We make small components on our own lines, with our own toolroom, and want to sell a complete product under our own name. It is a small GPS camera quadcopter for beginners who film outdoors, supplied ready to fly.

1. Volume is 60,000 a year. Dedicated tooling is acceptable. Motors, cells, cameras and radio modules may be bought in.
2. Flying mass is under 250 g, the limit for lighter rules in many of our markets.
3. With guards fitted it fits a case space of 320 x 300 mm, 60 mm high.
4. It flies for 13 minutes on a charge. The supply is 7.6 V nominal, to suit our test benches, with a mean draw of 39 W.
5. Full throttle lifts at least 2.5 times the craft's weight, so that it can fight gusts. Use is outdoors in dry weather.
6. It films 1080p forward and slightly down, onto a microSD card (15 x 11 x 1 mm) that the user can reach. It holds position by satellite, and near the ground without it. Control range is 200 m.
7. Guards come on and off without tools and cannot be fitted upside down. A flat upright wall met from any side touches them before the blades.
8. A blade that hits something gives way. The user can replace it with a small screwdriver.
9. The battery changes by hand and cannot make contact the wrong way round. It charges at 5 V through a micro-USB B plug (overmould up to 10.6 x 8.5 mm, metal shell 6.85 x 1.8 mm). Nothing pushed into the charging opening may reach the cells.
10. There is one power button on top. Charge level shows on the craft, and the pilot can tell front from rear in the air.
11. A repairer can open the body with a screwdriver and unplug the main assemblies.

## Design

**Thirteen minutes inside 250 grams**

Flight time and mass pull against each other, so I start there. At 39 W, 13 minutes takes 8.5 Wh. Two 3.8 V, 1,300 mAh cells in series hold 7.6 x 1.3 = 9.9 Wh, which leaves about 14% in reserve. An 1,100 mAh pair would hold 8.4 Wh and fall short. The two cells weigh 52 g, and I set the whole craft at 222 g.

The rotors have to hover on that power. At 222 g each lifts 0.54 N. A 117 mm rotor needs about 2.5 W in theory for that. I expect 8,500 rpm and 6.3 mN m, which is 5.6 W on each shaft and 22 W for four. With 3 W for the electronics, 39 W leaves 36 W for the motors, so they must be 62% efficient. Ideal power rises as the diameter falls: 75 mm rotors at the same efficiencies would draw about 60 W and land in 10 minutes. I keep 117 mm and put the motors on a 123 mm square, which leaves 5.6 mm between neighbouring discs.

Thrust goes with speed squared, so 2.5 times the weight needs 13,400 rpm and 15.8 mN m. A 1307 outrunner at 2,300 rpm/V gives 4.15 mN m per ampere, so that is 3.8 A. At 7.6 V the back EMF leaves 1.76 V, which allows 0.46 ohm in winding and bridge. A full pack should reach 15,000 rpm, 3.1 times the weight, at 19.5 mN m. The controllers limit current to 5 A, or about 21 mN m, so there is almost nothing beyond that. In the hover the motor works at 6.3 of its lasting 10 mN m. The drive is direct, with no reducer. Two 2 x 5 x 2.5 bearings carry each shaft, and three M2 screws on a 12 mm circle share the torque at about 1 N each.

Lift hardly loads the arms. 1.7 N at 47 mm is 80 N mm, and two ABS half shells, together about 13.6 x 14 mm with 1.2 mm walls, see under 2 MPa. What sizes the arm is its contents: a speed controller 25.6 x 11.4 mm between two screw tubes, with wires above and below. Four slots in a recess on top of each arm let rotor wash reach the controller.

**A battery that leaves the sky and the floor alone**

A pack on the back would be easy to change, but it is 33 mm wide and 90 mm long and would push the 18 mm GPS patch forward, over the video board and its radio. A hatch in the belly would cut 33 mm out of a 45 mm body, just where the lower shell ties the arms together. So the pack slides in from the tail, through a tunnel over an unbroken floor, and its rear end completes the tail.

The clearance is 0.3 mm each side at the top. The tunnel's walls flare, its roof turns up at the rear and the pack's nose is chamfered, so a tilted pack finds its way in. Two spring arms on the lid catch the lower shell with 0.7 mm of barb. Pinching two tabs beside the tail frees them. Turned end for end, the wide tail jams long before the connector. Upside down, the pack's socket lies below the blades of the craft's connector.

The cells lie one on the other with 1.1 mm left for swelling. A board behind them carries a 25 A fuse, protection and the charger. Peak draw is 20.5 A; the cells give 32 A and the connector, with two blades a pole, 30 A. The charging recess is 11.2 x 9.1 mm. Its 0.9 mm floor has only a 7.6 x 2.8 mm slot, to be closed from behind by the socket, which isn't in the model yet.

The flight board stands on the tunnel's roof, with GPS and compass above it under the cover. The nose holds the main camera, tilted 10 degrees down. A second camera looks through the belly for holding position near the ground. The card's end stands in a finger dish at the side.

**Blades that yield, guards that meet the wall**

A rigid two-blade rotor would pass a strike straight to shaft and arm. Mine has two blades on pivots 7.2 mm from the shaft. Spinning holds them straight, and a blow folds one back up to 102 degrees. At 15,000 rpm a blade of about 0.8 g with its centre 29 mm out pulls with 57 N. Across the 10 mm² neck that is 6 MPa. Even three times that, at the edge of the pivot hole, is under half the 40 MPa or so at which moist PA6 yields. The hub plates are PA6-GF30 for stiffness. The hub screws onto an M3 stud, left-hand on the clockwise rotors, so drag tightens both kinds.

Full rings round the rotors would keep fingers out as well. With a 6.4 x 2.2 mm section, four rings of 130 mm would overlap on my 123 mm square and weigh 26 g before any spokes, against about 10 g for four guards with short bumpers. The extra 16 g raises the draw to about 43 W, over the limit. I take bumpers on two rails. Fore and aft they stand 13 mm beyond the discs, sideways 22 mm, so a flat wall meets them first. They do not stop a finger, and a beginner who catches or lifts the craft can be cut. So a warning is to be pad-printed on the grey cover, between the nose and the power button (the model lacks it so far), and repeated in the manual: keep hands away until the motors are stopped from the handset and the blades stand still, and take the battery out before changing a blade or guard. The hazard stays open: I must ask you whether a warning is enough, or closed guards may raise the draw.

Each guard has two springy PA6 prongs that snap into a slot in the motor pod. A step in the slot's floor stops an inverted guard about 5 mm short of home. All four guards are one part.

**Tools, wires and closing up**

At 60,000 a year the plastic parts are injection moulded. The body splits at z = 25.5 mm into two ABS shells with 1.2 mm walls and drafted ribs. The lower one needs slides for the guard slots and the card. The upper one needs none, because its core rises through the vent slots. The legs are milky PC, so each is also the lens of its lamp: red in front, green behind. The battery housing is flame-retardant PC-ABS, welded shut by ultrasound. Foot pads are moulded EPDM, and the foam pads are die-cut.

Main leads are 18 AWG, with plus and minus side by side to limit the field at the compass. Each arm has a keyed power plug and a keyed lamp plug under or on its corner of the flight board. The 2.4 GHz whip lies across the tail, behind the cells and the flight board's copper planes.

Motors go in first, screwed from below, then legs, video board and controllers. The tunnel follows with its flight board, then the nose. Cover, button, GPS and upper shell are built upside down as one unit and closed with ten screws from below. Rotors, guards and battery come last. To change a blade, the user spins the rotor off and takes out two screws.

**Against the brief**

- Volume: met; the processes suit 60,000 a year.
- Mass: planned at 222 g, not proven. I estimate that the finished pieces may add up to 229 g, only 8% under the limit, so they must be weighed before release. At 229 g the draw would rise to about 41 W.
- Size: met, about 285 x 267 mm over the guards and 54.4 mm high, inside 320 x 300 x 60 mm.
- Flight time and 39 W: the time is to be tested; the energy is there if the motors reach 62%. The 39 W is missed at 229 g: before release the craft must come back to 222 g with motors of 62%, or get motors of about 65% that weigh no more, which may cost more. Either only just reaches 39 W, so the mean draw in flight must then be measured. The model still lacks both of these remedies, the lower mass and the better motors.
- Lift of 2.5 times the weight: to be tested, above all on a part-used pack. At 229 g and 7.6 V, winding and bridge may have only 0.43 ohm, and less as the pack sags. The lift at the lowest voltage must be worked out from the motor's resistance; if it falls short, the winding must change.
- Dry outdoor use: motors and vents are open, so rain is excluded. Heat isn't shown: how hot the controllers and video board get in summer sun has to be worked out.
- Filming and card: met by the 1080p module, its 10 degree tilt and the side slot.
- Position holding and 200 m range: to be tested. I estimate 0.7 µT at the compass per ampere, so 14 µT at full throttle against about 20 µT for the earth's horizontal field. The firmware must subtract it by throttle. The handset, needed for the range and to sell ready to fly, is still to be chosen and modelled.
- Guards: wall contact, tool-free fitting and the inverted stop are met. The pull to remove one may vary from 5 to 18 N, which needs trials.
- Blades: folding and replacement are met; survival of real strikes is to be tested.
- Battery: hand change, wrong-way protection and charging fit (0.3 mm round the largest overmould) are met. Closed cells aren't proven until the socket is drawn with no gap behind the slot. The charger must step 5 V up to about 8.7 V. The controllers stay live while the pack is in, so removing it is the only isolation.
- Button, four charge lights and coloured legs: met.
- Repair: met. Motors stay soldered to their controllers and are changed as pairs; their socket screws, behind the legs, need a hex key as well.

design.py (build123d, millimetres) builds the pieces and their assembly, and ends with product, the parts list, where each made piece names the folder of its shop programs. Its other words: bodies: what moves as one, the first standing still; joins: how the copies of a body hold; joints: a tree, each at 0 in the pose drawn; after: joints that move first; holds_by: the pair that keeps a setting, or hand, or load; stops: copies that meet at the end of a range; followers: pushed along until they touch; cables: drawn only; order: each copy with the way it comes from, and how far; show: about six seconds of the product at work; comes_out: pulls right out; limbs: a latch, tab or flap that bends as part of its piece; yearly: how many are made in a year; spec: the ratings, loads, sizes and flows of such a product; drives: what moves each axis; balances: it walks, flies, swims or balances. Part 1 of 3:

FILE: design.py
"""Nose toward -y, the craft's left toward +x."""
import functools
import math

from build123d import *


# ---------------------------------------------------------------- airframe
MOTOR_XY = 61.5                 # half the motor square
ARM_ANGLE = 36                  # arms and guards to the cross axis
PARTING = 25.5                  # where the shells meet
WALL = 1.2
DRAFT = 1
SEAM_GAP = 0.15
LIP, REBATE = (0.66, 0.8), (0.54, 1.0)          # under the skin, above the parting
NOSE_Y, NOSE_TILT, NOSE_R, NOSE_BLEND = -63.8, 10, 70, 0.45   # face at the parting, its lean, its bow and the round of its rim
TAIL_JOINT, TAIL_LEAN = 48, 3   # the lower shell ends and the battery's grip begins
# Fuselage rows: y, half width, then (x, z) of flank, shoulder and crease, z of the centre line, ridge.
BACK = [(-69, 19.6, (19.4, 30.5), (16.6, 34.6), (13.6, 36.0), 36.3, 0),
        (-58, 20.9, (20.7, 31.0), (17.0, 35.4), (12.6, 37.8), 38.2, 0),
        (-43, 22.3, (22.1, 32.0), (18.0, 36.4), (11.0, 39.8), 40.4, 0),
        (-27, 22.5, (22.3, 33.0), (16.0, 38.6), (9.4, 41.6), 42.3, 0),
        (-12, 22.5, (22.3, 33.0), (15.0, 40.4), (7.6, 43.0), 43.7, 0),
        (3, 22.5, (22.3, 33.0), (15.0, 41.4), (6.5, 43.7), 44.5, 0.2),
        (19, 22.5, (22.3, 33.0), (15.0, 41.6), (6.5, 43.2), 44.3, 0.45),
        (33, 22.5, (22.3, 33.0), (15.5, 39.8), (6.5, 42.0), 43.2, 0.45),
        (46, 22.4, (22.2, 33.0), (16.5, 38.6), (6.5, 40.7), 41.7, 0.35),
        (58, 21.2, (21.0, 33.0), (15.5, 37.6), (6.5, 39.1), 39.9, 0.2),
        (71, 18.5, (18.3, 31.5), (14.0, 35.2), (6.5, 36.7), 37.3, 0)]
BELLY = [(-69, 19.6, (19.0, 22.0), (16.2, 14.6), (14.4, 14.2), 13.6, 0),
         (-58, 20.9, (20.3, 20.0), (17.6, 12.3), (14.6, 11.9), 11.3, 0),
         (-43, 22.3, (21.9, 15.5), (20.0, 8.6), (14.6, 8.3), 8.0, 0),
         (-27, 22.5, (22.2, 13.0), (20.8, 7.4), (14.5, 7.2), 7.0, 0),
         (-12, 22.5, (22.2, 13.0), (20.8, 7.3), (14.5, 7.1), 7.0, 0),
         (3, 22.5, (22.2, 13.0), (20.8, 7.3), (14.5, 7.1), 7.0, 0),
         (19, 22.5, (22.2, 13.0), (20.8, 7.3), (14.5, 7.1), 7.0, 0),
         (33, 22.5, (22.2, 13.0), (20.8, 7.3), (14.5, 7.1), 7.0, 0),
         (46, 22.4, (22.1, 13.0), (20.7, 7.3), (14.5, 7.1), 7.0, 0),
         (58, 21.2, (20.9, 14.0), (19.4, 8.3), (13.5, 8.1), 7.9, 0),
         (71, 18.5, (18.2, 16.5), (16.6, 11.8), (12.0, 11.5), 11.2, 0)]
TAIL = [(23.5, 46), (19.1, 59.8), (12.8, 65.2), (0, 68.6)]       # plan of the tail, side to centre
TAIL_ROUND = [(0, 0.25), (6, 0.5), (10, 1.1), (13, 2.6), (16, 6), (19, 11)]   # distance from the parting, set-back
# Arm rows from the pod inward: distance from the motor, half width, top, bottom.
ARM = [(5.5, 8.8, 31.6, 17.4), (9.5, 7.3, 32.0, 17.7), (14, 6.8, 32.1, 18.0), (22, 7.6, 33.0, 18.1), (31, 8.7, 34.4, 18.0)]
# The arms run on into the waist, front to rear: outer (x, y), inner (x, y), place of the crown, top, bottom.
WAIST = [((35.4, -29.7), (23.4, -46.5), 0.56, 36.2, 17.6),
         ((31.4, -24.3), (15.5, -43.2), 0.68, 38.6, 16.6),
         ((28.6, -18.6), (7.5, -37.5), 0.76, 40.6, 14.8),
         ((26.7, -10.5), (2.2, -21.0), 0.80, 42.2, 12.8),
         ((26.0, 0), (1.2, 0), 0.78, 43.6, 12.0),
         ((26.7, 10.5), (1.5, 22.0), 0.80, 44.0, 12.8),
         ((28.6, 18.6), (6.3, 39.4), 0.79, 42.3, 14.8),
         ((31.4, 24.3), (14.9, 44.4), 0.71, 39.4, 16.6),
         ((35.4, 29.7), (23.2, 46.8), 0.58, 36.5, 17.6)]
# Edge of the grey cover, nose to tail.
COVER_NOSE = [(0, -62.5), (11.8, -61.4), (13.9, -58.6), (16.6, -41.2)]
COVER_SIDE = [(14.2, -38.0), (12.3, -33), (11.4, -26), (9.9, -11.8), (8.4, 3.6), (6.9, 18.9), (6.5, 26.6), (7.8, 32.5), (11.2, 37.7), (16.3, 41.9), (20.8, 44.8),
              (25, 50)]
VENT = (19, 43.5, 1.0, 4.6)     # recess in each arm: from, to, half widths
VENT_FLOOR, VENT_CORNER = (30.4, 32.2), 2.8
VENT_SLOTS, VENT_SLOT = (27.5, 35.5), (5, 1.1)
POD_R, POD_TOP, POD_TOP_R, POD_BORE = 11.9, 32.4, 9.9, 9.15
POD_BOTTOM, POD_BOTTOM_R = 15, 9.1
POD_BLEND, VENT_BLEND = 2.5, 0.8
GUARD_SLOT, GUARD_FLARE, GUARD_Z = (7.8, 2.9), 10, 20.7       # its ends flare for the slide
LEG_FOOT, LEG_TOP, LEG_FLANGE = (14.6, 5.6, 2), (17.2, 8.2, 3), 1.2     # length, width, corner
LEG_HEEL = 1.8
LEG_WINDOW, LEG_WINDOW_Z = (8, 7.8, 1.6), 8.5
FOOT, FOOT_STUD, FOOT_HEAD = (9.6, 5, 1.2), 2.4, (3.2, 0.9)
BUTTON_Y, BUTTON_D, BUTTON_TOP = -1.8, 7.8, 44.6
LAMP_Y, LAMP_PITCH, LAMP_D = 50.5, 3, 1.4


# ---------------------------------------------------------------- inside the shells
PILOT, BOSS, CLEAR, COUNTERBORE, TUBE = 1.35, 3.6, 2.0, 3.6, 5.6     # for thread-forming screws of 1.7
PILOT_DEPTH, SCREW_FLOOR = 5.4, 1.4
ARM_SCREWS, NOSE_SCREW = (15.5, 47), (18.2, -48.6)
TOWER_BORE, TOWER_R, TOWER_LEDGE, SEAT_T, SEAT_HOLE = 8, 9.1, 21.6, 1.5, 5.5
SLOT_THROAT = 2                                   # the inner end of the guard's slot, from the motor
CHEEK_V, CHEEK_T, CHEEK_Z = 2.4, 1.2, 17.8        # two grooved cheeks carry the slot into the tower: off centre, wall, foot
SLOT_KEY = (5, 0.7)                               # a step in its floor stops a guard that is upside down: from the motor, height
MOTOR_PCD, MOTOR_SCREWS = 12, 3                   # M2
HOOK, HOOK_BARB, HOOK_PLAY = (3, 0.9), 0.45, 0.2
HOOK_LEDGE, HOOK_TIP = 20.7, 1.4                  # the hooks end below the heads of the motor's screws
WIRE_WAY = (4.8, 19.4)                            # from tower to arm, passes the lamp's plug: width, sill
BRIDGES, BRIDGE_H, BRIDGE_T = [(-38, 35.6), (-13, 37), (40, 35.8)], 2.4, 1.3        # under the cover: y, seat of its boss; depth under that
LEDGE, LEDGE_RUNS, LEDGE_GAP = 1.2, [(-58, 9), (31, 41)], 0.05                      # under the cover's edge, but for the GPS patch
BUTTON_BRIDGE, BUTTON_EYE = (36, 39.5), 3.4       # keeps the button in, and stops a hard press: underside, top
GATE_PAD = (23.8, 5)                              # in the waist of the upper shell: from x, length
GROOVE_X, GROOVE_Y, GROOVE_W, EAR_H = 16.8, -55.2, 1.4, 8
NOSE_FEET, NOSE_FOOT_Z, NOSE_FOOT = (11.6, -49), 20.6, (4.8, 8.5)       # screws in the camera bracket's feet; width and length of a foot
CATCH_X, CATCH_Y, LIP_END = 20, 46.2, 42.2
BELLY_VENTS, BELLY_VENT = (-6, -2, 2, 6), (-36.2, 10, 1.4)
BAY_X, BAY_Y, BAY_BOTTOM, BAY_T, BAY_EAR = 16.8, (-25.1, 22.5), 13, 1.3, (20.9, 14)
BAY_RAMP, BAY_FLARE = (41.5, 46, 2.6), (2.2, 0.6)   # the roof runs on and turns up: from, to, rise; the walls' lead-in: length, depth
FUNNEL = (22, 3.5)                                # floor ribs that lead the battery into the bay: length, angle
BOARD_Z, BOARD_T = 29.6, 1.0
BOARD_PLAN = [(0, -35.5), (16.5, -35.5), (16.5, 37), (8, 42), (8, 57.5), (0, 57.5)]
BOARD_HOLES = [(x, y) for x in (-13, 13) for y in (-14, 20)]
BOARD_INLET = (5.4, -29.5)
ARM_SOCKET_X, ARM_SOCKET_Y, ARM_PITCH = 12.1, {-1: -28.2, 1: 29.6}, 2       # Molex Pico-Lock 2.0, under each corner
LAMP_SOCKET_X, LAMP_SOCKET_Y = 13.3, {-1: -32.4, 1: 33.6}                   # JST SH, on each corner
VIDEO_SOCKET, GPS_SOCKET, AERIAL_SOCKET = (0, -32.3), (13.3, 9), (-13.4, -4.4)      # JST SH underneath, JST SH, U.FL
SWITCH, SWITCH_PLUNGER, BUTTON_TRAVEL = (5.2, 1.1), (2, 1.6), 0.25
SENSOR_CAP, SENSOR_Y, SENSOR_PEGS = (14.4, 10.4, 3.3), -11.5, 8.6
SENSOR_WALL, SENSOR_FOAM = 1.1, (12.6, 8.6, 1.5)
COLLAR_Z, BUTTON_FLOAT = 41.4, 0.35               # the button rides on the switch, so far under its collar
GUIDE_Z, GUIDE_D = 31.8, 2.2
GPS_Z, GPS_SCREWS, GPS_BOARD, GPS_PATCH, GPS_CAN = 36, (7, 33.5), (22, 32, 0.8), (18, 4), (16, 12.2, 2.4)
GPS_FOIL, COMPASS = (20, 16, 0.1), (-8, -13)      # the compass is on the corner furthest from the flight current
ESC_SIZE, ESC_AT, ESC_LAND, ESC_PEG = (25.6, 11.4, 0.8), 31.25, 8.4, 1.4     # it lies between two screw tubes; a peg bears on a bare land near each end
ESC_RIBS = (ESC_AT - ESC_LAND, ESC_AT + ESC_LAND)
ESC_HOLES = (10.8, 3.2)                           # three wire holes at each end: from the middle, pitch
LAMP_BOARD, LAMP_PINS, LAMP_PIN_D, LAMP_WIRES = (6, 12, 0.8), 4.5, 1.5, (-1.8, 1.6)
VIDEO_SIZE, VIDEO_Y, VIDEO_Z, VIDEO_HOLES = (33, 19, 1), -35, 13.6, [(-13, -41.5), (-13, -28.5), (1.5, -28.5)]
CARD, CARD_X = (15, 11, 1), 12.7                  # microSD
CARD_DISH = (18.4, 17, 15.2)                      # for a fingertip, open below: x of its floor, diameter, top
FLOW_Y, FLOW_Z, FLOW_BODY, FLOW_LENS = -51, 12.4, (8.5, 3), (5.6, 1.8)
AERIAL, AERIAL_AT, CRADLES = (3, 22), (21.2, 21.5), (-7, 7)
WHIP, WHIP_AT, WHIP_CRADLES = (1.6, 31), (1, 58.4, 32.6), 10        # the radio's quarter wave, across the tail and clear of cells and copper

# ---------------------------------------------------------------- battery
PACK_X, PACK_FRONT, PACK_Z, PACK_WALL, PACK_CORNER = 16.5, -21.5, (8.5, 25.2), 1.0, 2.2
PACK_NOSE, PACK_LEAD_IN = (1.8, 0.8), 30          # chamfers on the front corners and the front lower edge, and their angle
PACK_DISH = (18, 51, 57, 10.8)                    # a finger hooks in under the tail: width, from, to, top
WELD_RIDGE = (0.6, 0.1, 0.3)                      # energy director of the lid: foot, tip, height
CELL, CELL_X, CELL_Y = (29, 60, 6.8), -0.75, 13.8     # size 682960; 1.1 is left above the pair for swelling
MAIN_LEAD, PAIR_X = 2, 14.3                       # 18 AWG; plus and minus run together beside the cells
SOCKET, SOCKET_Z, BLADES, BLADE_SIZE = (14, 8), 16.2, (-4.5, -1.5, 1.5, 4.5), (0.6, 4, 4.5)
PACK_BOARD_Z, PACK_PINS, PACK_PIN_D = 14, (11.9, 57), 1.8
PACK_BOARD_PLAN = [(0, 47), (14.5, 47), (14.5, 59), (6.5, 64), (0, 64)]
PACK_WIRES, PACK_WIRE_Y = {"out-": 12.8, "out+": 9.9, "upper+": 7, "upper-": 4.1, "lower+": 1.2, "lower-": -9.4}, 48.8
USB_WINDOW, USB_Z = (11.2, 9.1), 16.3             # takes the largest micro-USB B overmould, 10.6 x 8.5
USB_FLOOR, USB_FLOOR_T = 65.85, 0.9               # shuts the cells in, between the socket's mouth and the overmould
USB_SLOT = (7.6, 2.8)                             # passes the shell of a micro-USB B plug, 6.85 x 1.8
LATCH_X, LATCH_T, LATCH_TAPER, LATCH_H, LATCH_ROOT = 17.3, 2.4, 0.6, 6, (23.2, 30)
LATCH_BARB, LATCH_PLAY, LATCH_STOP = 0.7, 0.4, 16.2
TAB_Y, TAB_W, TAB_X, TAB_H, TAB_RAKE = 52.2, 3.4, 24.2, 5.5, 0.6   # the two buttons beside the tail; raked, so that a pinch draws the pack
PACK_TRAVEL = 70

# ---------------------------------------------------------------- nose
LENS_Z = 24.8
BEZEL = [(0, 10.8), (12.6, 10.5), (17.2, 5.2), (18.7, 0.6), (15.2, -10.4), (0, -11.1)]   # half outline about the lens
BEZEL_PROUD, BEZEL_RIM, BEZEL_BACK, GRILLE_T, SLATS_SUNK = 1.2, 1.3, -4, 2, 0.5
SLOT_PITCH, SLOT_WIDTH, SLOT_COUNT = 2.1, 1.0, 9                # slats of 1.1, so that they fill
RING_D, RING_MOUTH, RING_FRONT, RING_BACK, LENS_D, LENS_FRONT = 18.4, 15, 1.6, -3, 10.8, -0.9
RING_STEPS = [(5.6, 0.2), (6.1, 0.2), (6.6, 0.9), (7, 0.9)]    # two terraces in its funnel: radius, height
GRILLE_SCREWS, BRACKET_Z, BRACKET_T = 12.8, -8, 1.2
CAMERA_BOARD, CAMERA_BACK, PAD_T = 14, -13.8, 1.5

# ---------------------------------------------------------------- motors and rotors
SEAT_Z = 26
BELL_D, BELL_BOTTOM, BELL_RIM, BELL_TOP, BELL_SPOKES = 17.5, 29.8, 39, 41.4, 5
STATOR_D, STACK, TEETH, MAGNETS = 13.2, (31.2, 38.2), 9, 12
SHAFT_D, SHAFT_Z, BEARING, BEARINGS_Z = 2, (25.4, 48.7), (2, 5, 2.5), (26.6, 35.7)
HUB_Z, HUB_NECK, HUB_DIMPLES = 44.8, (6.4, 42.4), (9, 1.2)
STUD, STUD_PITCH = 3, 0.5       # M3, handed so that the rotor's drag tightens it
HUB_PLATES, HUB_GAP = (1.6, 2.0), 2.6
HUB_WIDTH, HUB_END_R, DOME_R, DOME_TOP = 9, 3.8, 4.1, 54.4
PIVOT_R, PIVOT_D, ROOT_D, ROOT_T = 7.2, 3, 7.2, 2.4
BLADE_Z = HUB_Z + HUB_PLATES[0] + HUB_GAP / 2
BLADE_PLAN = [(2.5, 2.4), (5.2, 2.6), (7, 8.0), (24, 7.8), (33, 7.7), (42, 6.2), (47.5, 4.6), (50, 3.9), (51.5, 2.2), (51.5, 0)]   # control points: from the pivot, half chord
BLADE_STEP, BLADE_ROWS = 6.5, [(0, 2.1), (15, 1.9), (21, 1.55), (19, 1.3), (16.5, 1.2), (14.5, 1.1), (13, 1.0), (11.5, 0.9), (10, 0.8)]   # pitch, thickness
BLADE_SWING = (102, 90)         # back and forward, until its edge meets a plate of the hub
# Each corner: side (x), end (y), angle of the hub, sense from above.
CORNERS = {"front left": (1, -1, 45.5, "CW"), "front right": (-1, -1, 137, "CCW"), "rear right": (-1, 1, 41, "CW"), "rear left": (1, 1, 136, "CCW")}

# ---------------------------------------------------------------- guards
# Rail rows: from the motor, off centre, width, middle, height.
RAIL = [(7.5, 7.7, 1.6, 20.3, 4.2), (12.5, 7.3, 1.6, 20.3, 4.2), (18, 6.9, 1.6, 20.4, 4.2), (23.5, 6.5, 1.6, 20.8, 4.2), (29, 6.1, 1.6, 21.4, 4.1),
        (35, 5.7, 1.6, 22.5, 4.0), (41, 5.3, 1.6, 23.9, 3.9), (46.5, 4.8, 1.6, 25.5, 3.8), (52, 4.3, 1.6, 27.5, 3.8), (56, 3.9, 1.6, 29.3, 3.9),
        (60, 3.6, 1.6, 31.4, 4.0), (65, 3.1, 1.6, 35.1, 4.3), (69, 3.0, 1.6, 39.5, 4.7), (72.5, 3.5, 1.8, 44.7, 4.9), (75.3, 4.8, 2.2, 49.1, 4.2),
        (77.6, 6.6, 2.9, 51.5, 2.8), (80, 8.6, 3.8, 52.3, 1.6)]
BUMPER_REACH, BUMPER_WIDTH, BUMPER_TIP, BUMPER_TIP_R, BUMPER_SWEEP = 84.3, 6.4, (73.7, 32.6), 2.4, 25
BUMPER_Z, BUMPER_T = 52.3, 2.2
BRACES, BRACE_SIZE = [((40.5, 5.3), (46.5, -4.8)), ((66, 3), (66, -3))], (1.7, 2.6)
COLLAR_R, COLLAR_T, COLLAR_ENDS, COLLAR_RIBS = 11.7, 2.2, (18.3, 22.3), (2.2, 1, 0.9)      # ribs: off centre, width, height
PRONG_TIP, PRONG_W, PRONG_PLAY = -0.2, (1.6, 2.5), 0.05             # from the motor; width at the slot's end and at the root
PRONG_BARB, PRONG_RAMP = 0.5, 30                                    # a firm pull rides the barbs out


# ================================================================ shared forms
LOW = (Align.CENTER, Align.CENTER, Align.MIN)
HIGH = (Align.CENTER, Align.CENTER, Align.MAX)


def tan(degrees):
    return math.tan(math.radians(degrees))


def arm_place(side, end):
    """Frame of one arm: origin on the floor under the motor, x outward along the arm."""
    angle = math.degrees(math.atan2(end * tan(ARM_ANGLE), side))
    return Location((side * MOTOR_XY, end * MOTOR_XY, 0), (0, 0, angle))


ARMS = [arm_place(side, end) for side, end, *_ in CORNERS.values()]
LEFT_ARMS = ARMS[0], ARMS[3]
# Frame of the nose: origin on the shells' face at the lens, z along the line of sight, y up.
NOSE = Location((0, NOSE_Y + (PARTING - LENS_Z) * tan(NOSE_TILT), LENS_Z), (90 + NOSE_TILT, 0, 0))


def on_arm(side, end, u, v=0, z=0):
    return (arm_place(side, end) * Pos(u, v, z)).position


def block(x0, x1, y0, y1, z0, z1):
    return Solid.make_box(x1 - x0, y1 - y0, z1 - z0, Plane((x0, y0, z0)))


def half_space(up):
    """All that lies above (1) or below (-1) the parting."""
    return block(-150, 150, -150, 150, *sorted((PARTING, PARTING + 60 * up)))


def post(x, y, free, root, d, draft=0.5):
    """A round boss, pin or cored hole along z: d across at its free end, wider toward its root."""
    long, place = abs(root - free), Plane((x, y, free), z_dir=(0, 0, root - free))
    return Solid.make_cone(d / 2, d / 2 + long * tan(draft), long, place) if draft else Solid.make_cylinder(d / 2, long, place)


def rib(x0, x1, y0, y1, free, root, draft=0.6):
    """A rib, pad or cored slot along z with these sizes at its free end, wider toward its root."""
    grow = abs(root - free) * tan(draft)
    (x0, x1), (y0, y1) = sorted((x0, x1)), sorted((y0, y1))
    wedge = Solid.make_wedge(x1 - x0, abs(root - free), y1 - y0, -grow, -grow, x1 - x0 + grow, y1 - y0 + grow, Plane.XY)
    return Location((x0, y1, free), (90, 0, 0)) * wedge if root > free else Location((x0, y0, free), (-90, 0, 0)) * wedge


def inset(points, by):
    """An open polygon moved to its left."""
    ways = [(Vector(b) - Vector(a)).normalized() for a, b in zip(points, points[1:])]
    lefts = [Vector(-w.Y, w.X) for w in (ways[0], *ways, ways[-1])]
    moved = [Vector(p) + (m + n) * (by / (1 + m.dot(n))) for p, m, n in zip(points, lefts, lefts[1:])]
    return [(p.X, p.Y) for p in moved]


def both_sides(half):
    """A half outline that ends on the centre line, with its mirror image."""
    return [*half, *((-x, y) for x, y in half[-2::-1])]


def arch(points, cuts, place, up, wall):
    """A closed section: Bezier spans through a control polygon (across, height from the parting), on a skirt that runs past the parting."""
    skirt = -0.6 - 0.5 * wall
    points = [(points[0][0], skirt), *points[1:-1], (points[-1][0], skirt)]
    spots = [place(s, PARTING + up * h) for s, h in points]
    spans = [Edge.make_bezier(*spots[a:b + 1]) for a, b in zip(cuts, cuts[1:])]
    return Wire([*spans, Edge.make_line(spots[-1], spots[0])])


@functools.cache
def fuselage(up, wall=0.0):
    """The back (1) or the belly (-1), or what lies so far under its skin."""
    sections = []
    for y, half, flank, shoulder, crease, centre, ridge in BACK if up > 0 else BELLY:
        side = [(half, PARTING), flank, shoulder, crease, (crease[0] / 2, centre - ridge), (0, centre)]
        points = inset(both_sides([(x, abs(z - PARTING)) for x, z in side]), wall)
        sections.append(arch(points, (0, 3, 5, 7, 10), lambda x, z: Vector(x, y, z), up, wall))
    return Solid.make_loft(sections)


def wing_rows(wall=0.0):
    """Rows of the left wing, front pod to rear pod: outer point, inner point, crown, top, bottom."""
    front, rear = ([(tuple(on_arm(1, end, -u, -end * half))[:2], tuple(on_arm(1, end, -u, end * half))[:2], 0.5, top, bottom) for u, half, top, bottom in ARM]
                   for end in (-1, 1))
    rows = [*front, *WAIST, *rear[::-1]]
    return [(o, i, *r[2:]) for o, i, r in zip(inset([r[0] for r in rows], wall), inset([r[1] for r in rows], -wall), rows)]


@functools.cache
def wing(up, wall=0.0):
    """Both left arms and the waist between them, above (1) or below (-1) the parting."""
    sections = []
    for outer, inner, crown, top, bottom in wing_rows(wall):
        a, b = Vector(outer), Vector(inner)
        high = (top - PARTING if up > 0 else PARTING - bottom) - 1.04 * wall
        crown = crown if up > 0 else 0.5
        full = 0.62 - 0.35 * (crown - 0.5)
        points = [(0, 0), (0.012, full * high), ((1 - full) * crown, high), (crown, high), (crown + 0.62 * (1 - crown), high), (0.988, (crown + 0.12) * high),
                  (1, 0)]
        sections.append(arch(points, (0, 3, 6), lambda s, z: a + (b - a) * s + Vector(0, 0, z), up, wall))
    return Solid.make_loft(sections)


@functools.cache
def pod(up, wall=0.0, run_on=1.0):
    """The barrel round a motor, above (1) or below (-1) the parting. run_on lengthens its curve."""
    z, r = (POD_TOP, POD_TOP_R) if up > 0 else (POD_BOTTOM, POD_BOTTOM_R)
    skirt, bulge, rim = Vector(POD_R - wall, PARTING - up * (0.6 + 0.5 * wall)), Vector(POD_R - wall - 0.1, (PARTING + z) / 2), Vector(r - 0.9 * wall, z - up * wall)
    bulge, ahead = skirt + (bulge - skirt) * run_on, bulge + (rim - bulge) * run_on
    rim = bulge + (ahead - bulge) * run_on
    with BuildPart() as part:
        with BuildSketch(Plane.XZ):
            with BuildLine():
                Bezier(skirt, bulge, rim)
                Polyline(rim, (0, rim.Y), (0, skirt.Y), skirt)
            make_face()
        revolve(axis=Axis.Z)
    return part.part.solid()


@functools.cache
def tail(up, wall=0.0):
    """What the tail's round end leaves of the fuselage."""
    sections = []
    for rise, back in [(-2, 0), *TAIL_ROUND[1:]]:
        z, by = PARTING + up * rise, back + wall * (1 + back / 8)
        points = [Vector(x, y - by * (1 - (x / TAIL[0][0]) ** 2 / 2), z) for x, y in both_sides([(x - wall * (x / TAIL[0][0]) ** 2, y) for x, y in TAIL])]
        corners = [points[-1], Vector(-30, 40, z), Vector(-30, -80, z), Vector(30, -80, z), Vector(30, 40, z), points[0]]
        sections.append(Wire([Edge.make_spline(points, parameters=[0, 14, 22, 35, 48, 56, 70]), *(Edge.make_line(p, q) for p, q in zip(corners, corners[1:]))]))
    return Solid.make_loft(sections)


def nose_bow(proud=0.0):
    """All that lies behind the bowed face of the nose, in the nose's frame."""
    return Solid.make_cylinder(NOSE_R + proud, 80, Plane((0, -40, -NOSE_R), z_dir=(0, 1, 0)))


def ahead_of_nose():
    return NOSE * (block(-26, 26, -22, 22, -8, 20) - nose_bow()).solid()


@functools.cache
def cover_prism(gap=0.0):
    """The plan of the grey cover, through the whole height of the back."""
    edge = inset([(-COVER_NOSE[1][0], COVER_NOSE[1][1]), *COVER_NOSE, *COVER_SIDE], -gap)[1:]
    with BuildPart() as part:
        with BuildSketch(Plane.XY.offset(PARTING - 3)):
            with BuildLine():
                ThreePointArc((-edge[1][0], edge[1][1]), edge[0], edge[1])
                for side in (1, -1):
                    points = [(side * x, y) for x, y in edge]
                    RadiusArc(points[1], points[2], -3 * side)
                    Line(points[2], points[3])
                    Spline(*points[3:])
                    Polyline(points[-1], (points[-1][0], 75), (0, 75))
            make_face()
        extrude(amount=30)
    return part.part.solid()


def vent_recess(grow=0.0):
    """The triangular recess in the top of an arm, in the arm's frame."""
    near, far, narrow, wide = VENT
    slope = math.degrees(math.atan2(VENT_FLOOR[1] - VENT_FLOOR[0], far - near))
    with BuildPart() as part:
        with BuildSketch(Plane(Location((-near, 0, VENT_FLOOR[0] - grow), (0, slope, 0)))) as plan:
            Polygon((grow, -narrow - grow), (grow, narrow + grow), (near - far - grow, wide + grow), (near - far - grow, -wide - grow), align=None)
            fillet(plan.vertices().group_by(Axis.X)[0], VENT_CORNER + grow)
            fillet(plan.vertices().group_by(Axis.X)[-1], 0.8 + grow)
        extrude(amount=9, taper=-8)
    return part.part.solid()


def vent_slots():
    """Four slots at the foot of the recess's walls, opened from inside the arm."""
    near, far, narrow, wide = VENT
    spread, slots = math.degrees(math.atan2(wide - narrow, far - near)), []
    for u in VENT_SLOTS:
        share = (u - near) / (far - near)
        top = VENT_FLOOR[0] + share * (VENT_FLOOR[1] - VENT_FLOOR[0]) + VENT_SLOT[1]
        slot = rib(-VENT_SLOT[0] / 2, VENT_SLOT[0] / 2, 0, 2.2, top, PARTING + 2, draft=3)
        slots += [Location((-u, way * (narrow + share * (wide - narrow) - 0.05), 0), (0, 0, 90 - way * (90 + spread))) * slot for way in (1, -1)]
    return slots


def left_and_right(*shapes):
    return [*shapes, *(s.mirror(Plane.YZ) for s in shapes)]


def on_each_arm(*shapes):
    return [place * s for place in ARMS for s in shapes]


@functools.cache
def skin(up, wall):
    """The room that lies so far under the skin of fuselage, wings and pods."""
    arms = wing(up, wall).fuse(*(place * pod(up, wall) for place in LEFT_ARMS))
    return fuselage(up, wall).fuse(*left_and_right(arms)).solid()


def hull(up):
    """The outside of one shell, with its blends."""
    with BuildPart() as arms:
        add(wing(up))
        add([place * pod(up, run_on=1.35 if up > 0 else 1) for place in LEFT_ARMS])
        fillet(arms.edges(Select.NEW).filter_by(lambda edge: edge.bounding_box().size.Z > 5 and edge.length < 20), POD_BLEND)
        with Locations(*(place * Pos(0, 0, POD_TOP) for place in LEFT_ARMS)):
            Cylinder(POD_R + POD_BLEND, 5, align=LOW, mode=Mode.SUBTRACT)
    with BuildPart() as part:
        add(fuselage(up))
        add(ahead_of_nose(), mode=Mode.SUBTRACT)
        fillet(part.edges(Select.NEW), NOSE_BLEND)
        add(left_and_right(arms.part))
    return part.part


# ================================================================ shells
SHELL_SCREWS = [*(tuple(on_arm(side, end, -u))[:2] for side, end, *_ in CORNERS.values() for u in ARM_SCREWS),
                *((side * NOSE_SCREW[0], NOSE_SCREW[1]) for side in (1, -1))]
BAY_SCREWS = [(side * BAY_EAR[0], end * BAY_EAR[1]) for side in (1, -1) for end in (1, -1)]
MOTOR_HOLES = [tuple(Vector(MOTOR_PCD / 2, 0).rotate(Axis.Z, 360 / MOTOR_SCREWS * k))[:2] for k in range(MOTOR_SCREWS)]
LAMPS_Y = [LAMP_Y + LAMP_PITCH * (k - 1.5) for k in range(4)]
GROOVE_Z = PARTING + 0.8
UNDER, OVER = 4, 48             # roots of ribs, beyond the belly and the back


def bracket_groove(up):
    """The pad on the left of the nose, and the groove in it that takes an ear of the camera bracket."""
    pad = rib(GROOVE_X, 23, GROOVE_Y - GROOVE_W / 2 - 1, GROOVE_Y + GROOVE_W / 2 + 1, PARTING, OVER if up > 0 else UNDER)
    groove = rib(GROOVE_X - 1, GROOVE_X + 1.6, GROOVE_Y - GROOVE_W / 2, GROOVE_Y + GROOVE_W / 2, GROOVE_Z + up * (EAR_H / 2 + 0.1), PARTING - up)
    return pad, groove


def nose_foot():
    """Side view (y, z) of a foot of the camera bracket: level on top for its screw, and drafted along the line of sight underneath."""
    under, long = -CAMERA_BOARD / 2 - 0.15 - WALL, NOSE_FOOT[1]
    front, rear = ((NOSE * Pos(0, under + run * tan(DRAFT), BRACKET_Z - run)).position for run in (0, long))
    return [(front.Y, front.Z), (rear.Y, rear.Z), (rear.Y, NOSE_FOOT_Z), (front.Y - (NOSE_FOOT_Z - front.Z) * tan(NOSE_TILT), NOSE_FOOT_Z)]


def across(points, x0, x1):
    """A prism along x on a side view (y, z)."""
    return Solid.extrude(Face(Wire.make_polygon([(x0, y, z) for y, z in points])), (x1 - x0, 0, 0))


def tower_notches():
    """Two ledges for the leg's hooks, and the way for the lamp's lead."""
    ledge = rib(TOWER_BORE - 1.2, TOWER_R + 0.6, -HOOK[0] / 2 - 0.2, HOOK[0] / 2 + 0.2, HOOK_LEDGE, SEAT_Z + 1, draft=3)
    way = rib(-POD_R + 0.7, -TOWER_BORE + 1.2, -WIRE_WAY[0] / 2, WIRE_WAY[0] / 2, WIRE_WAY[1], SEAT_Z + 1, draft=3)
    return [Rot(0, 0, 90) * ledge, Rot(0, 0, 270) * ledge, way]


def slot_side(u):
    """Half the width of the guard's slot, so far from the motor."""
    return GUARD_SLOT[0] / 2 + (u - SLOT_THROAT) * tan(GUARD_FLARE)


def slot_roof(u):
    return GUARD_SLOT[1] / 2 + (u - SLOT_THROAT) * tan(DRAFT)


def tower_bore():
    """The room under a motor's seat, less the two cheeks."""
    plan = lambda way, grow: [(SLOT_THROAT - grow, way * (CHEEK_V - grow)), (TOWER_R, way * (CHEEK_V - grow)),
                              *((u, way * (slot_side(u) + CHEEK_T + grow)) for u in (TOWER_R, SLOT_THROAT - grow))]
    cheeks = [Solid.make_loft([Wire.make_polygon([(u, v, z) for u, v in plan(way, (z - CHEEK_Z) * tan(0.6))]) for z in (CHEEK_Z, SEAT_Z)], ruled=True)
              for way in (1, -1)]
    return post(0, 0, SEAT_Z - SEAT_T, UNDER, 2 * TOWER_BORE, draft=0.7).cut(*cheeks)


def side_slot(near, far, wide, high, flares):
    """A slot along x with these sizes at its near end; its two ends flare by these angles."""
    sections = []
    for run in (0, far - near):
        (y0, y1), z = (way * (wide / 2 + run * tan(flare)) for way, flare in zip((-1, 1), flares)), high / 2 + run * tan(DRAFT)
        sections.append(Wire.make_polygon([(near + run, y0, -z), (near + run, y1, -z), (near + run, y1, z), (near + run, y0, z)]))
    return Solid.make_loft(sections, ruled=True)


def slot_key(play=0.0):
    """The step in the floor of the guard's slot, in the arm's frame."""
    end, floor = SLOT_KEY[0] + 6 * play, lambda u: GUARD_Z - slot_roof(u) + SLOT_KEY[1] + play
    return Solid.extrude(Face(Wire.make_polygon([(-2, -8, floor(-2)), (end, -8, floor(end)), (end, -8, CHEEK_Z), (-2, -8, CHEEK_Z)])), (0, 16, 0))


def guard_slot(far=14):
    near = SLOT_THROAT - 0.5
    return Pos(0, 0, GUARD_Z) * side_slot(near, far, 2 * slot_side(near), 2 * slot_roof(near), (GUARD_FLARE, GUARD_FLARE)) - slot_key()


def card_dish(wall=0.0):
    x, d, top = CARD_DISH
    return post(x + d / 2, VIDEO_Y, top + wall, UNDER, d + 2 * wall, draft=DRAFT)


def card_slot(far=24):
    """Through the dish's wall, which guides the card to its holder."""
    return Pos(0, VIDEO_Y, VIDEO_Z - 0.8) * side_slot(CARD_DISH[0] - WALL - 0.2, far, CARD[1] + 0.4, CARD[2] + 0.4, (0, 47))


def behind_tail_joint():
    return rib(-22.4, 22.4, TAIL_JOINT + (PARTING - UNDER) * tan(TAIL_LEAN), 80, UNDER, PARTING + 2, draft=TAIL_LEAN)


def lower_ribs():
    tubes = [post(x, y, PARTING, UNDER, TUBE) for x, y in SHELL_SCREWS]
    bosses = [post(x, y, PARTING, UNDER, BOSS) for x, y in BAY_SCREWS] + [post(x, y, VIDEO_Z, UNDER, BOSS) for x, y in VIDEO_HOLES]
    bosses += [post(side * NOSE_FEET[0], NOSE_FEET[1], NOSE_FOOT_Z - 0.5, UNDER, BOSS) for side in (1, -1)]
    ties = [rib(BAY_EAR[0], 29, end * BAY_EAR[1] - 0.45, end * BAY_EAR[1] + 0.45, PARTING - 1, UNDER) for end in (1, -1)]
    cradles = [rib(BAY_X + BAY_T + 0.5, 28, y - 0.45, y + 0.45, AERIAL_AT[1], UNDER) for y in CRADLES]
    catch = rib(CATCH_X, 21.7, CATCH_Y, TAIL_JOINT + 1, PARTING, UNDER)
    funnel = Location((BAY_X, BAY_Y[1] - 1, 0), (0, 0, -FUNNEL[1])) * rib(0, 0.8, 0, FUNNEL[0], BAY_BOTTOM - 0.5, UNDER)
    pedestal = rib(-SOCKET[0] / 2, SOCKET[0] / 2, BAY_Y[0] - 0.1, BAY_Y[0] + 0.9, SOCKET_Z, UNDER)
    flow = FLOW_BODY[0] / 2 + 1.1
    beds = [rib(-u - 0.45, -u + 0.45, -13, 13, PARTING, UNDER) for u in ESC_RIBS]
    tower = [post(0, 0, TOWER_LEDGE, UNDER, 2 * POD_R - 2.2), post(0, 0, SEAT_Z, UNDER, 2 * TOWER_R, draft=DRAFT)]
    return [*tubes, *bosses, *cradles, *left_and_right(*ties, catch, funnel, bracket_groove(-1)[0]), pedestal, card_dish(WALL),
            rib(-flow, flow, FLOW_Y - flow, FLOW_Y + flow, FLOW_Z + 2, UNDER), *on_each_arm(*beds, *tower)]


def belly_openings():
    """Window of the downward camera and the vents under the video board."""
    y, long, wide = BELLY_VENT
    return [post(0, FLOW_Y, FLOW_Z + 1, UNDER, FLOW_LENS[0] + 0.2, draft=2),
            *(rib(x - wide / 2, x + wide / 2, y - long / 2, y + long / 2, 11, UNDER, draft=2) for x in BELLY_VENTS)]


@functools.cache
def make_lower_shell():
    room = skin(-1, WALL).cut(*lower_ribs())
    lip = skin(1, LIP[0]).cut(Pos(0, 0, LIP[1]) * half_space(1), block(-24.5, 24.5, LIP_END, 80, 0, 60), block(-24.5, 24.5, -80, GROOVE_Y + 2.2, 0, 60),
                              block(20, 30, -GATE_PAD[1] / 2 - 0.4, GATE_PAD[1] / 2 + 0.4, 20, 60))
    flow = FLOW_BODY[0] / 2 + 0.1
    with BuildPart() as part:
        add(hull(-1))
        add(half_space(1), mode=Mode.SUBTRACT)
        add(lip)
        add([room, behind_tail_joint()], mode=Mode.SUBTRACT)
        # motor seats, with the guard's slot under each
        add(on_each_arm(tower_bore()), mode=Mode.SUBTRACT)
        add(on_each_arm(guard_slot(), *tower_notches()), mode=Mode.SUBTRACT)
        with BuildSketch(Plane.XY.offset(SEAT_Z)):
            with Locations(*ARMS):
                Circle(SEAT_HOLE / 2)
                with Locations(*MOTOR_HOLES):
                    Circle(1.1)
        extrude(amount=-SEAT_T, mode=Mode.SUBTRACT)
        # screw holes
        add([post(x, y, PARTING - SCREW_FLOOR, UNDER, COUNTERBORE) for x, y in SHELL_SCREWS], mode=Mode.SUBTRACT)
        with Locations(*((x, y, PARTING) for x, y in SHELL_SCREWS)):
            Cylinder(CLEAR / 2, SCREW_FLOOR, align=HIGH, mode=Mode.SUBTRACT)
        add([post(x, y, PARTING - PILOT_DEPTH, PARTING, PILOT) for x, y in BAY_SCREWS] + [post(x, y, VIDEO_Z - 4.5, VIDEO_Z, PILOT) for x, y in VIDEO_HOLES],
            mode=Mode.SUBTRACT)
        # beds of the speed controllers, with a way for the lamp's wires under each
        add(on_each_arm(*(rib(-u - 1, -u + 1, -ESC_SIZE[1] / 2 - 0.1, ESC_SIZE[1] / 2 + 0.1, PARTING - ESC_SIZE[2], PARTING + 1) for u in ESC_RIBS)),
            mode=Mode.SUBTRACT)
        add(on_each_arm(*(rib(-u - 1, -u + 1, -3, 3, TOWER_LEDGE - 0.5, PARTING + 1) for u in ESC_RIBS)), mode=Mode.SUBTRACT)
        # seats of aerials, cameras and card
        with Locations(*((AERIAL_AT[0], y, AERIAL_AT[1]) for y in CRADLES)):
            Cylinder(AERIAL[0] / 2 + 0.05, 2, rotation=(90, 0, 0), mode=Mode.SUBTRACT)
        add([rib(-flow, flow, FLOW_Y - flow, FLOW_Y + flow, FLOW_Z, FLOW_Z + 3), card_slot(), *left_and_right(bracket_groove(-1)[1])], mode=Mode.SUBTRACT)
        add(left_and_right(across(nose_foot(), NOSE_FEET[0] - NOSE_FOOT[0] / 2, NOSE_FEET[0] + NOSE_FOOT[0] / 2)), mode=Mode.SUBTRACT)
        add(left_and_right(post(*NOSE_FEET, NOSE_FOOT_Z - 1.2 - PILOT_DEPTH, NOSE_FOOT_Z, PILOT)), mode=Mode.SUBTRACT)
        add([*belly_openings(), card_dish()], mode=Mode.SUBTRACT)
    return part.part


def cover_seats():
    """What carries the cover: a ledge under its edge, and four deep bridges with an eye each."""
    ring = cover_prism(SEAM_GAP + 1) - cover_prism(-LEDGE)
    ledges = [(ring & block(-30, 30, y0, y1, PARTING, OVER)) - fuselage(1, 2 * WALL) for y0, y1 in LEDGE_RUNS]
    spans = [*((y, top - BRIDGE_H) for y, top in BRIDGES), (BUTTON_Y, BUTTON_BRIDGE[0])]
    return [*(s for ledge in ledges for s in ledge.solids()),
            *(s for y, under in spans for s in (rib(-21, 21, y - BRIDGE_T / 2, y + BRIDGE_T / 2, under, OVER), post(0, y, under, OVER, TUBE + 0.6)))]


def bridge_sockets(grow=0.0):
    """Where the cover's bosses and the button sink into the bridges."""
    return [*(post(0, y, top - grow, OVER, BOSS + 0.3 + 2 * grow) for y, top in BRIDGES), post(0, BUTTON_Y, BUTTON_BRIDGE[1] - grow, OVER, BUTTON_D + 3 + 2 * grow)]


@functools.cache
def make_upper_shell():
    bosses = [post(x, y, PARTING, OVER, BOSS) for x, y in SHELL_SCREWS]
    pegs = on_each_arm(*(post(-u, 0, PARTING, VENT_FLOOR[1], ESC_PEG) for u in ESC_RIBS))
    tie = rib(NOSE_SCREW[0], 23, NOSE_SCREW[1] - 1, NOSE_SCREW[1] + 1, PARTING + 1.2, OVER)
    gate = rib(GATE_PAD[0], 28, -GATE_PAD[1] / 2, GATE_PAD[1] / 2, PARTING, OVER)
    trough = vent_recess(WALL).fuse(rib(-ARM_SCREWS[1], -VENT[1], -1.5, 1.5, VENT_FLOOR[1] - 1, OVER)).cut(*vent_slots())
    rebate = skin(1, REBATE[0]).cut(Pos(0, 0, REBATE[1]) * half_space(1), block(-24.5, 24.5, -80, GROOVE_Y, 0, 60))
    room = skin(1, WALL).fuse(rebate).cut(*on_each_arm(trough))
    room = room.cut(*bosses, *pegs, gate, *left_and_right(tie, bracket_groove(1)[0])).cut(*cover_seats())
    opening = cover_prism(SEAM_GAP) - fuselage(1, WALL + LEDGE_GAP)
    with BuildPart() as part:
        add(hull(1))
        add(half_space(-1), mode=Mode.SUBTRACT)
        add(on_each_arm(vent_recess()), mode=Mode.SUBTRACT)
        fillet(part.edges(Select.NEW), VENT_BLEND)
        add(opening, mode=Mode.SUBTRACT)
        add(room, mode=Mode.SUBTRACT)
        # motor openings
        add(on_each_arm(post(0, 0, POD_TOP + 1, PARTING + 2, 2 * POD_BORE)), mode=Mode.SUBTRACT)
        # eyes for the cover's screws and the button's stem
        add([*bridge_sockets(), post(0, BUTTON_Y, BUTTON_BRIDGE[1], BUTTON_BRIDGE[0], BUTTON_EYE)], mode=Mode.SUBTRACT)
        with Locations(*(Location((0, y, top - BRIDGE_H), (180, 0, 0)) for y, top in BRIDGES)):
            CounterBoreHole(CLEAR / 2, COUNTERBORE / 2, BRIDGE_H - WALL, depth=BRIDGE_H)
        add([*(post(x, y, PARTING + PILOT_DEPTH, PARTING, PILOT) for x, y in SHELL_SCREWS), *left_and_right(bracket_groove(1)[1])], mode=Mode.SUBTRACT)
    return part.part


def cover_bosses():
    """y and foot of the bosses under the cover."""
    return [*BRIDGES, *((y, GPS_Z + GPS_BOARD[2]) for y in GPS_SCREWS)]


@functools.cache
def make_top_cover():
    _, whip_y, whip_z = WHIP_AT
    cradles = left_and_right(rib(WHIP_CRADLES - 0.4, WHIP_CRADLES + 0.4, whip_y - 1.8, whip_y + 1.8, whip_z, OVER))
    room = (fuselage(1, WALL) & tail(1, WALL)).cut(post(0, BUTTON_Y, COLLAR_Z, OVER, BUTTON_D + 2.4), *(post(0, y, z, OVER, BOSS) for y, z in cover_bosses()), *cradles)
    with BuildPart() as part:
        add(fuselage(1))
        add(tail(1), mode=Mode.INTERSECT)
        add(half_space(-1), mode=Mode.SUBTRACT)
        add(room, mode=Mode.SUBTRACT)
        add(cover_prism(), mode=Mode.INTERSECT)
        add([post(0, y, z + 4.8, z, PILOT) for y, z in cover_bosses()[1:]] + [post(0, BRIDGES[0][0], BRIDGES[0][1] + 4.3, BRIDGES[0][1], PILOT)], mode=Mode.SUBTRACT)
        with Locations((0, BUTTON_Y, BUTTON_TOP)):
            CounterSinkHole(BUTTON_D / 2 + 0.2, BUTTON_D / 2 + 1.4, depth=5, counter_sink_angle=100)
        with Locations(*((0, y, BUTTON_TOP) for y in LAMPS_Y)):
            Hole(LAMP_D / 2, depth=8)
        with Locations((0, whip_y, whip_z)):
            Cylinder(WHIP[0] / 2 + 0.05, 2 * WHIP_CRADLES + 2, rotation=(0, 90, 0), mode=Mode.SUBTRACT)
    return part.part

def make_power_button():
    foot, flange = BOARD_Z + BOARD_T + SWITCH_PLUNGER[1], COLLAR_Z - BUTTON_FLOAT
    with BuildPart() as part:
        add(post(0, 0, BUTTON_TOP, flange, BUTTON_D))
        fillet(part.edges().sort_by(Axis.Z)[-1], 0.5)
        with Locations((0, 0, flange)):
            Cylinder(BUTTON_D / 2 + 1, 1, align=HIGH)
        add(post(0, 0, BUTTON_TOP - WALL, flange - 1, BUTTON_D - 2.2), mode=Mode.SUBTRACT)
        add(post(0, 0, foot, BUTTON_TOP - WALL, 2.2, draft=DRAFT))
    return part.part


def cover_height(y):
    """The back's centre line over the lamps."""
    (y0, *_, z0, _), (y1, *_, z1, _) = BACK[-3:-1]
    return z0 + (z1 - z0) * (y - y0) / (y1 - y0)


def make_light_guide():
    with BuildPart() as part:
        for y in LAMPS_Y:
            with Locations((0, y, GUIDE_Z)):
                Cylinder(GUIDE_D / 2, cover_height(y) - WALL - 0.35 - GUIDE_Z, align=LOW)
                Cylinder(LAMP_D / 2 - 0.1, cover_height(y) - 0.5 - GUIDE_Z, align=LOW)
        with Locations((0, LAMP_Y, GUIDE_Z + 2)):
            Box(1, 3 * LAMP_PITCH, 2.5, align=LOW)
    return part.part


def leg_window():
    """Through the leg, across the arm; a little wider on one side."""
    long, high, corner = LEG_WINDOW
    with BuildPart() as part:
        with BuildSketch(Plane.XZ.offset(-4.6)):
            with Locations((0, LEG_WINDOW_Z)):
                RectangleRounded(long, high, corner)
        extrude(amount=24, taper=-0.7)
    return part.part.solid()


def make_leg():
    flange = POD_BOTTOM - LEG_FLANGE
    with BuildPart() as part:
        for z, size in ((FOOT[2], LEG_FOOT), (flange, LEG_TOP)):
            with BuildSketch(Plane.XY.offset(z)):
                RectangleRounded(*size)
        loft(ruled=True)
        fillet(part.edges().group_by(Axis.Z)[0], LEG_HEEL)
        with Locations((0, 0, flange)):
            Cone(POD_BOTTOM_R - 0.3, POD_BOTTOM_R, LEG_FLANGE, align=LOW)
        add(leg_window(), mode=Mode.SUBTRACT)
        add([post(0, 0, LEG_WINDOW_Z, 0, FOOT_STUD), *(rib(way * 2.4, way * 4.2, -1.3, 1.3, 3.4, 0, draft=DRAFT) for way in (1, -1))], mode=Mode.SUBTRACT)
        # spigot, hooks and the lamp's seat
        with BuildSketch(Plane.XY.offset(POD_BOTTOM)):
            Circle(TOWER_BORE - 0.05)
            Circle(TOWER_BORE - 1.05, mode=Mode.SUBTRACT)
            Rectangle(HOOK[0] + 3, 20, mode=Mode.SUBTRACT)
        extrude(amount=1.8)
        outer, barb = TOWER_BORE - 0.25, HOOK_LEDGE + HOOK_PLAY
        with BuildSketch(Plane.YZ):
            Polygon((outer - HOOK[1] - 0.2, POD_BOTTOM), (outer + 0.1, POD_BOTTOM), (outer, barb), (TOWER_BORE + HOOK_BARB, barb),
                    (TOWER_BORE + HOOK_BARB, barb + 0.25), (outer - 0.1, barb + HOOK_TIP), (outer - HOOK[1], barb + HOOK_TIP), align=None)
            mirror(about=Plane.YZ)
        extrude(amount=HOOK[0] / 2, both=True)
        add([post(0, way * LAMP_PINS, POD_BOTTOM + 1.6, POD_BOTTOM, LAMP_PIN_D - 0.25, draft=3) for way in (1, -1)])
        add([rib(-2.7, 2.7, -2.6, 2.6, POD_BOTTOM - 1.4, POD_BOTTOM + 1),
             *(rib(way * 5.3, way * 6.6, -1.8, 1.8, LEG_WINDOW_Z + 1, POD_BOTTOM + 0.1) for way in (1, -1))], mode=Mode.SUBTRACT)
    return part.part


def make_foot_pad():
    """The head of its stud springs open on the sill of the leg's window."""
    sill = LEG_WINDOW_Z - LEG_WINDOW[1] / 2
    with BuildPart() as part:
        with BuildSketch():
            RectangleRounded(FOOT[0], FOOT[1], 1.2)
        extrude(amount=FOOT[2])
        Cylinder(FOOT_STUD / 2, sill, align=LOW)
        with Locations((0, 0, sill)):
            Cone(FOOT_HEAD[0] / 2, FOOT_STUD / 2 - 0.3, FOOT_HEAD[1], align=LOW)
    return part.part


# ================================================================ nose
def bezel_outline(inside=0.0):
    points = inset([(-BEZEL[1][0], BEZEL[1][1]), *BEZEL, (-BEZEL[-2][0], BEZEL[-2][1])], -inside)[1:-1]
    with BuildSketch() as sketch:
        with BuildLine():
            for end, middle in ((points[1], points[0]), (points[-2], points[-1])):
                ThreePointArc(end, middle, (-end[0], end[1]))
            for side in (1, -1):
                Polyline(*((side * x, y) for x, y in points[1:-1]))
        make_face()
        fillet(sketch.vertices().filter_by(lambda v: v.Y > 0), 3.5 - inside)
        fillet(sketch.vertices().filter_by(lambda v: v.Y < -5), 1.8 - inside)
    return sketch.sketch


def make_nose_grille():
    plate_back = nose_bow(BEZEL_PROUD - GRILLE_T)
    with BuildPart() as hollow:
        extrude(Pos(0, 0, BEZEL_BACK) * bezel_outline(BEZEL_RIM - 0.1), amount=8, dir=(0, 0, 1), taper=0.7)
        add(plate_back, mode=Mode.INTERSECT)
        add([post(0, 0, RING_BACK + 1, 2, RING_D + 2.2, draft=0), *(post(way * GRILLE_SCREWS, 0, BEZEL_BACK - 1, 2, BOSS) for way in (1, -1))], mode=Mode.SUBTRACT)
    with BuildPart() as slots:
        with BuildSketch(Plane.XY.offset(BEZEL_BACK)):
            with Locations((0, -0.15)), GridLocations(1, SLOT_PITCH, 1, SLOT_COUNT):
                Rectangle(40, SLOT_WIDTH)
            add(bezel_outline(BEZEL_RIM + 0.1), mode=Mode.INTERSECT)
            Circle(RING_D / 2 + 1.2, mode=Mode.SUBTRACT)
        extrude(amount=8, dir=(0, 0, 1))
        add(plate_back, mode=Mode.SUBTRACT)
    with BuildPart() as field:      # the slats lie sunk between the rim and a bead round the lens ring
        with BuildSketch(Plane.XY.offset(BEZEL_BACK)):
            add(bezel_outline(BEZEL_RIM))
            Circle(RING_D / 2 + 1, mode=Mode.SUBTRACT)
        extrude(amount=8, dir=(0, 0, 1))
        add(nose_bow(BEZEL_PROUD - SLATS_SUNK), mode=Mode.SUBTRACT)
    with BuildPart() as part:
        extrude(Pos(0, 0, BEZEL_BACK) * bezel_outline(), amount=8, dir=(0, 0, 1), taper=0.7)
        add(nose_bow(BEZEL_PROUD), mode=Mode.INTERSECT)
        add(hollow, mode=Mode.SUBTRACT)
        add(slots, mode=Mode.SUBTRACT)
        add(field, mode=Mode.SUBTRACT)
        add([post(way * GRILLE_SCREWS, 0, BRACKET_Z, BEZEL_BACK, BOSS - 0.05) for way in (1, -1)])
        add([post(0, 0, 3, BEZEL_BACK, RING_D + 0.15), *(post(way * GRILLE_SCREWS, 0, BRACKET_Z + 4.6, BRACKET_Z, PILOT) for way in (1, -1))], mode=Mode.SUBTRACT)
    return part.part


def make_lens_ring():
    r, lens = RING_D / 2, LENS_D / 2
    with BuildPart() as part:
        with BuildSketch(Plane.XZ):
            Polygon((lens - 0.4, LENS_FRONT), (lens - 0.4, LENS_FRONT + 0.6), *RING_STEPS, (RING_MOUTH / 2, RING_FRONT), (r - 0.5, RING_FRONT),
                    (r - 0.05, RING_FRONT - 0.5), (r, RING_BACK + 1), (r + 1, RING_BACK + 1), (r + 1, RING_BACK),
                    (r - 1.1, RING_BACK), (r - 1.2, RING_FRONT - 1.6), (r - 1.7, RING_FRONT - 1.6), (lens + 1.2, LENS_FRONT),
                    (lens + 1.1, LENS_FRONT - 1.2), (lens + 0.15, LENS_FRONT - 1.2), (lens + 0.1, LENS_FRONT), align=None)
        revolve(axis=Axis.Z)
        with Locations(*((0, way * (r + 0.7), RING_BACK) for way in (1, -1))):      # flats clear the bezel's rim
            Box(RING_D, 1.4, 1, align=LOW, mode=Mode.SUBTRACT)
    return part.part


def make_camera_bracket():
    """A cup for the camera. Two ears find the grooves of the shells, and two forked feet are screwed down."""
    inner, floor = CAMERA_BOARD / 2 + 0.15, CAMERA_BACK - PAD_T
    ear = (NOSE.inverse() * Location((0, GROOVE_Y, GROOVE_Z))).position
    lean = (GROOVE_W / 2 - 0.1, EAR_H / 2 - 0.15)
    with BuildPart() as foot:
        add(across(nose_foot(), inner + WALL / 2, NOSE_FEET[0] + NOSE_FOOT[0] / 2))
        with BuildSketch(Plane.XY.offset(NOSE_FOOT_Z)):
            with Locations((NOSE_FEET[0], NOSE_FEET[1] + NOSE_FOOT[1] / 2)):
                SlotCenterToCenter(NOSE_FOOT[1], CLEAR, rotation=90)
        extrude(amount=-4, mode=Mode.SUBTRACT)
    with BuildPart() as part:
        with Locations((0, 0, BRACKET_Z)):
            Box(2 * GROOVE_X - 1, EAR_H - 0.4, BRACKET_T, align=HIGH)
        add(rib(-inner - WALL, inner + WALL, -inner - WALL, inner + WALL, floor - WALL, BRACKET_Z))
        with BuildSketch(Plane.YZ.offset(GROOVE_X - 1.5), Plane.YZ.offset(-GROOVE_X - 1.4)):
            Polygon(*((ear.Y + up * lean[1], ear.Z - up * lean[1] * tan(NOSE_TILT) + out * lean[0]) for up, out in ((-1, -1), (1, -1), (1, 1), (-1, 1))), align=None)
        extrude(amount=2.9, dir=(1, 0, 0))
        add([NOSE.inverse() * s for s in left_and_right(foot.part)])
        add([rib(-inner, inner, -inner, inner, floor, BRACKET_Z + 1), rib(-4.5, 4.5, -inner + 0.1, -inner + 1.4, floor - 2, floor + 1)], mode=Mode.SUBTRACT)
        with Locations(*((way * GRILLE_SCREWS, 0, BRACKET_Z) for way in (1, -1))):
            Hole(CLEAR / 2, depth=3)
    return part.part


def make_camera_pad():
    with BuildPart() as part:
        Box(CAMERA_BOARD - 2, CAMERA_BOARD - 4, PAD_T + 0.5, align=LOW)      # squeezed by a quarter
    return part.part


# ================================================================ battery and its bay
LID_Z = PACK_Z[1] - PACK_WALL
GRIP_Y = TAIL_JOINT + SEAM_GAP
LATCH_Z, LATCH_END = PACK_Z[1] - LATCH_H, TAB_Y + TAB_W / 2


def pack_box(inside, top, rear):
    """The part of the cartridge that slides in the bay."""
    x, bottom = PACK_X - inside - (PACK_Z[1] - PACK_Z[0]) * tan(DRAFT), PACK_Z[0] + inside
    with BuildPart() as part:
        add(rib(-x, x, PACK_FRONT + 0.3 + inside, rear, bottom, top, draft=DRAFT))
        fillet(part.edges().filter_by(Axis.Y).group_by(Axis.Z)[0], PACK_CORNER - inside)
        # the nose is chamfered, to find the bay
        corner, edge = PACK_NOSE
        side = Location((PACK_X - corner, PACK_FRONT, 0), (0, 0, -PACK_LEAD_IN)) * rib(-inside, 6, -4, 10, PARTING, UNDER, draft=DRAFT)
        chin = Location((0, PACK_FRONT, PACK_Z[0] + edge), (-PACK_LEAD_IN, 0, 0)) * block(-20, 20, -4, 6, -4, inside)
        add([*left_and_right(side), chin], mode=Mode.SUBTRACT)
    return part.part.solid()


def pack_dish(wall=0.0):
    wide, front, rear, top = PACK_DISH
    return rib(-wide / 2 - wall, wide / 2 + wall, front - wall, rear + wall, top + wall, UNDER, draft=3)


@functools.cache
def pack_body(inside=0.0):
    """The cartridge with the grip that completes the tail, or what lies so far within it."""
    top = PACK_Z[1] + inside / 10
    grip = (fuselage(-1, 1.1 * inside) & tail(-1, 1.1 * inside)) & rib(-30, 30, GRIP_Y + (PARTING - UNDER) * tan(TAIL_LEAN) + 1.1 * inside, 80, UNDER, top,
                                                                       draft=TAIL_LEAN)
    return grip.fuse(pack_box(inside, top, GRIP_Y + 1.4 + 1.1 * inside)) - pack_dish(inside)


def usb_window():
    """A recess for the plug's overmould, and a slot through its floor for the plug's shell."""
    with BuildPart() as part:
        for y, size in ((USB_FLOOR, USB_WINDOW), (USB_FLOOR - USB_FLOOR_T - 0.5, USB_SLOT)):
            with BuildSketch(Plane.XZ.offset(-y)):
                with Locations((0, USB_Z)):
                    RectangleRounded(*size, 0.8)
            extrude(amount=-25, taper=-1)
    return part.part.solid()


def usb_well():
    """Floor, roof and sides of that recess, inside the case."""
    x, top = USB_WINDOW[0] / 2 + PACK_WALL, USB_Z + USB_WINDOW[1] / 2 + PACK_WALL
    return rib(-x, x, USB_FLOOR - USB_FLOOR_T, 80, top, UNDER)


def pack_notches():
    """Open to the lid: for the latches' buttons and the socket."""
    button = rib(LATCH_STOP, 23, GRIP_Y - 0.1, LATCH_END + 0.4, LATCH_Z - 0.3, PARTING, draft=3)
    return [*left_and_right(button), rib(-SOCKET[0] / 2 + 1, SOCKET[0] / 2 - 1, PACK_FRONT - 1, PACK_FRONT + 2, SOCKET_Z, PARTING, draft=3)]


@functools.cache
def make_battery_case():
    pins = post(*PACK_PINS, PACK_BOARD_Z, UNDER, BOSS), post(*PACK_PINS, PACK_BOARD_Z + 3, PACK_BOARD_Z - 1, PACK_PIN_D)
    stop = rib(LATCH_STOP - 1.3, LATCH_STOP + 0.1, GRIP_Y - 1.5, LATCH_END + 1.5, PARTING, UNDER)       # behind each button
    with BuildPart() as part:
        add(pack_body())
        split(bisect_by=Plane.XY.offset(LID_Z), keep=Keep.BOTTOM)
        add(pack_body(PACK_WALL).cut(*left_and_right(*pins, stop), usb_well()), mode=Mode.SUBTRACT)
        add([usb_window(), *pack_notches()], mode=Mode.SUBTRACT)
    return part.part
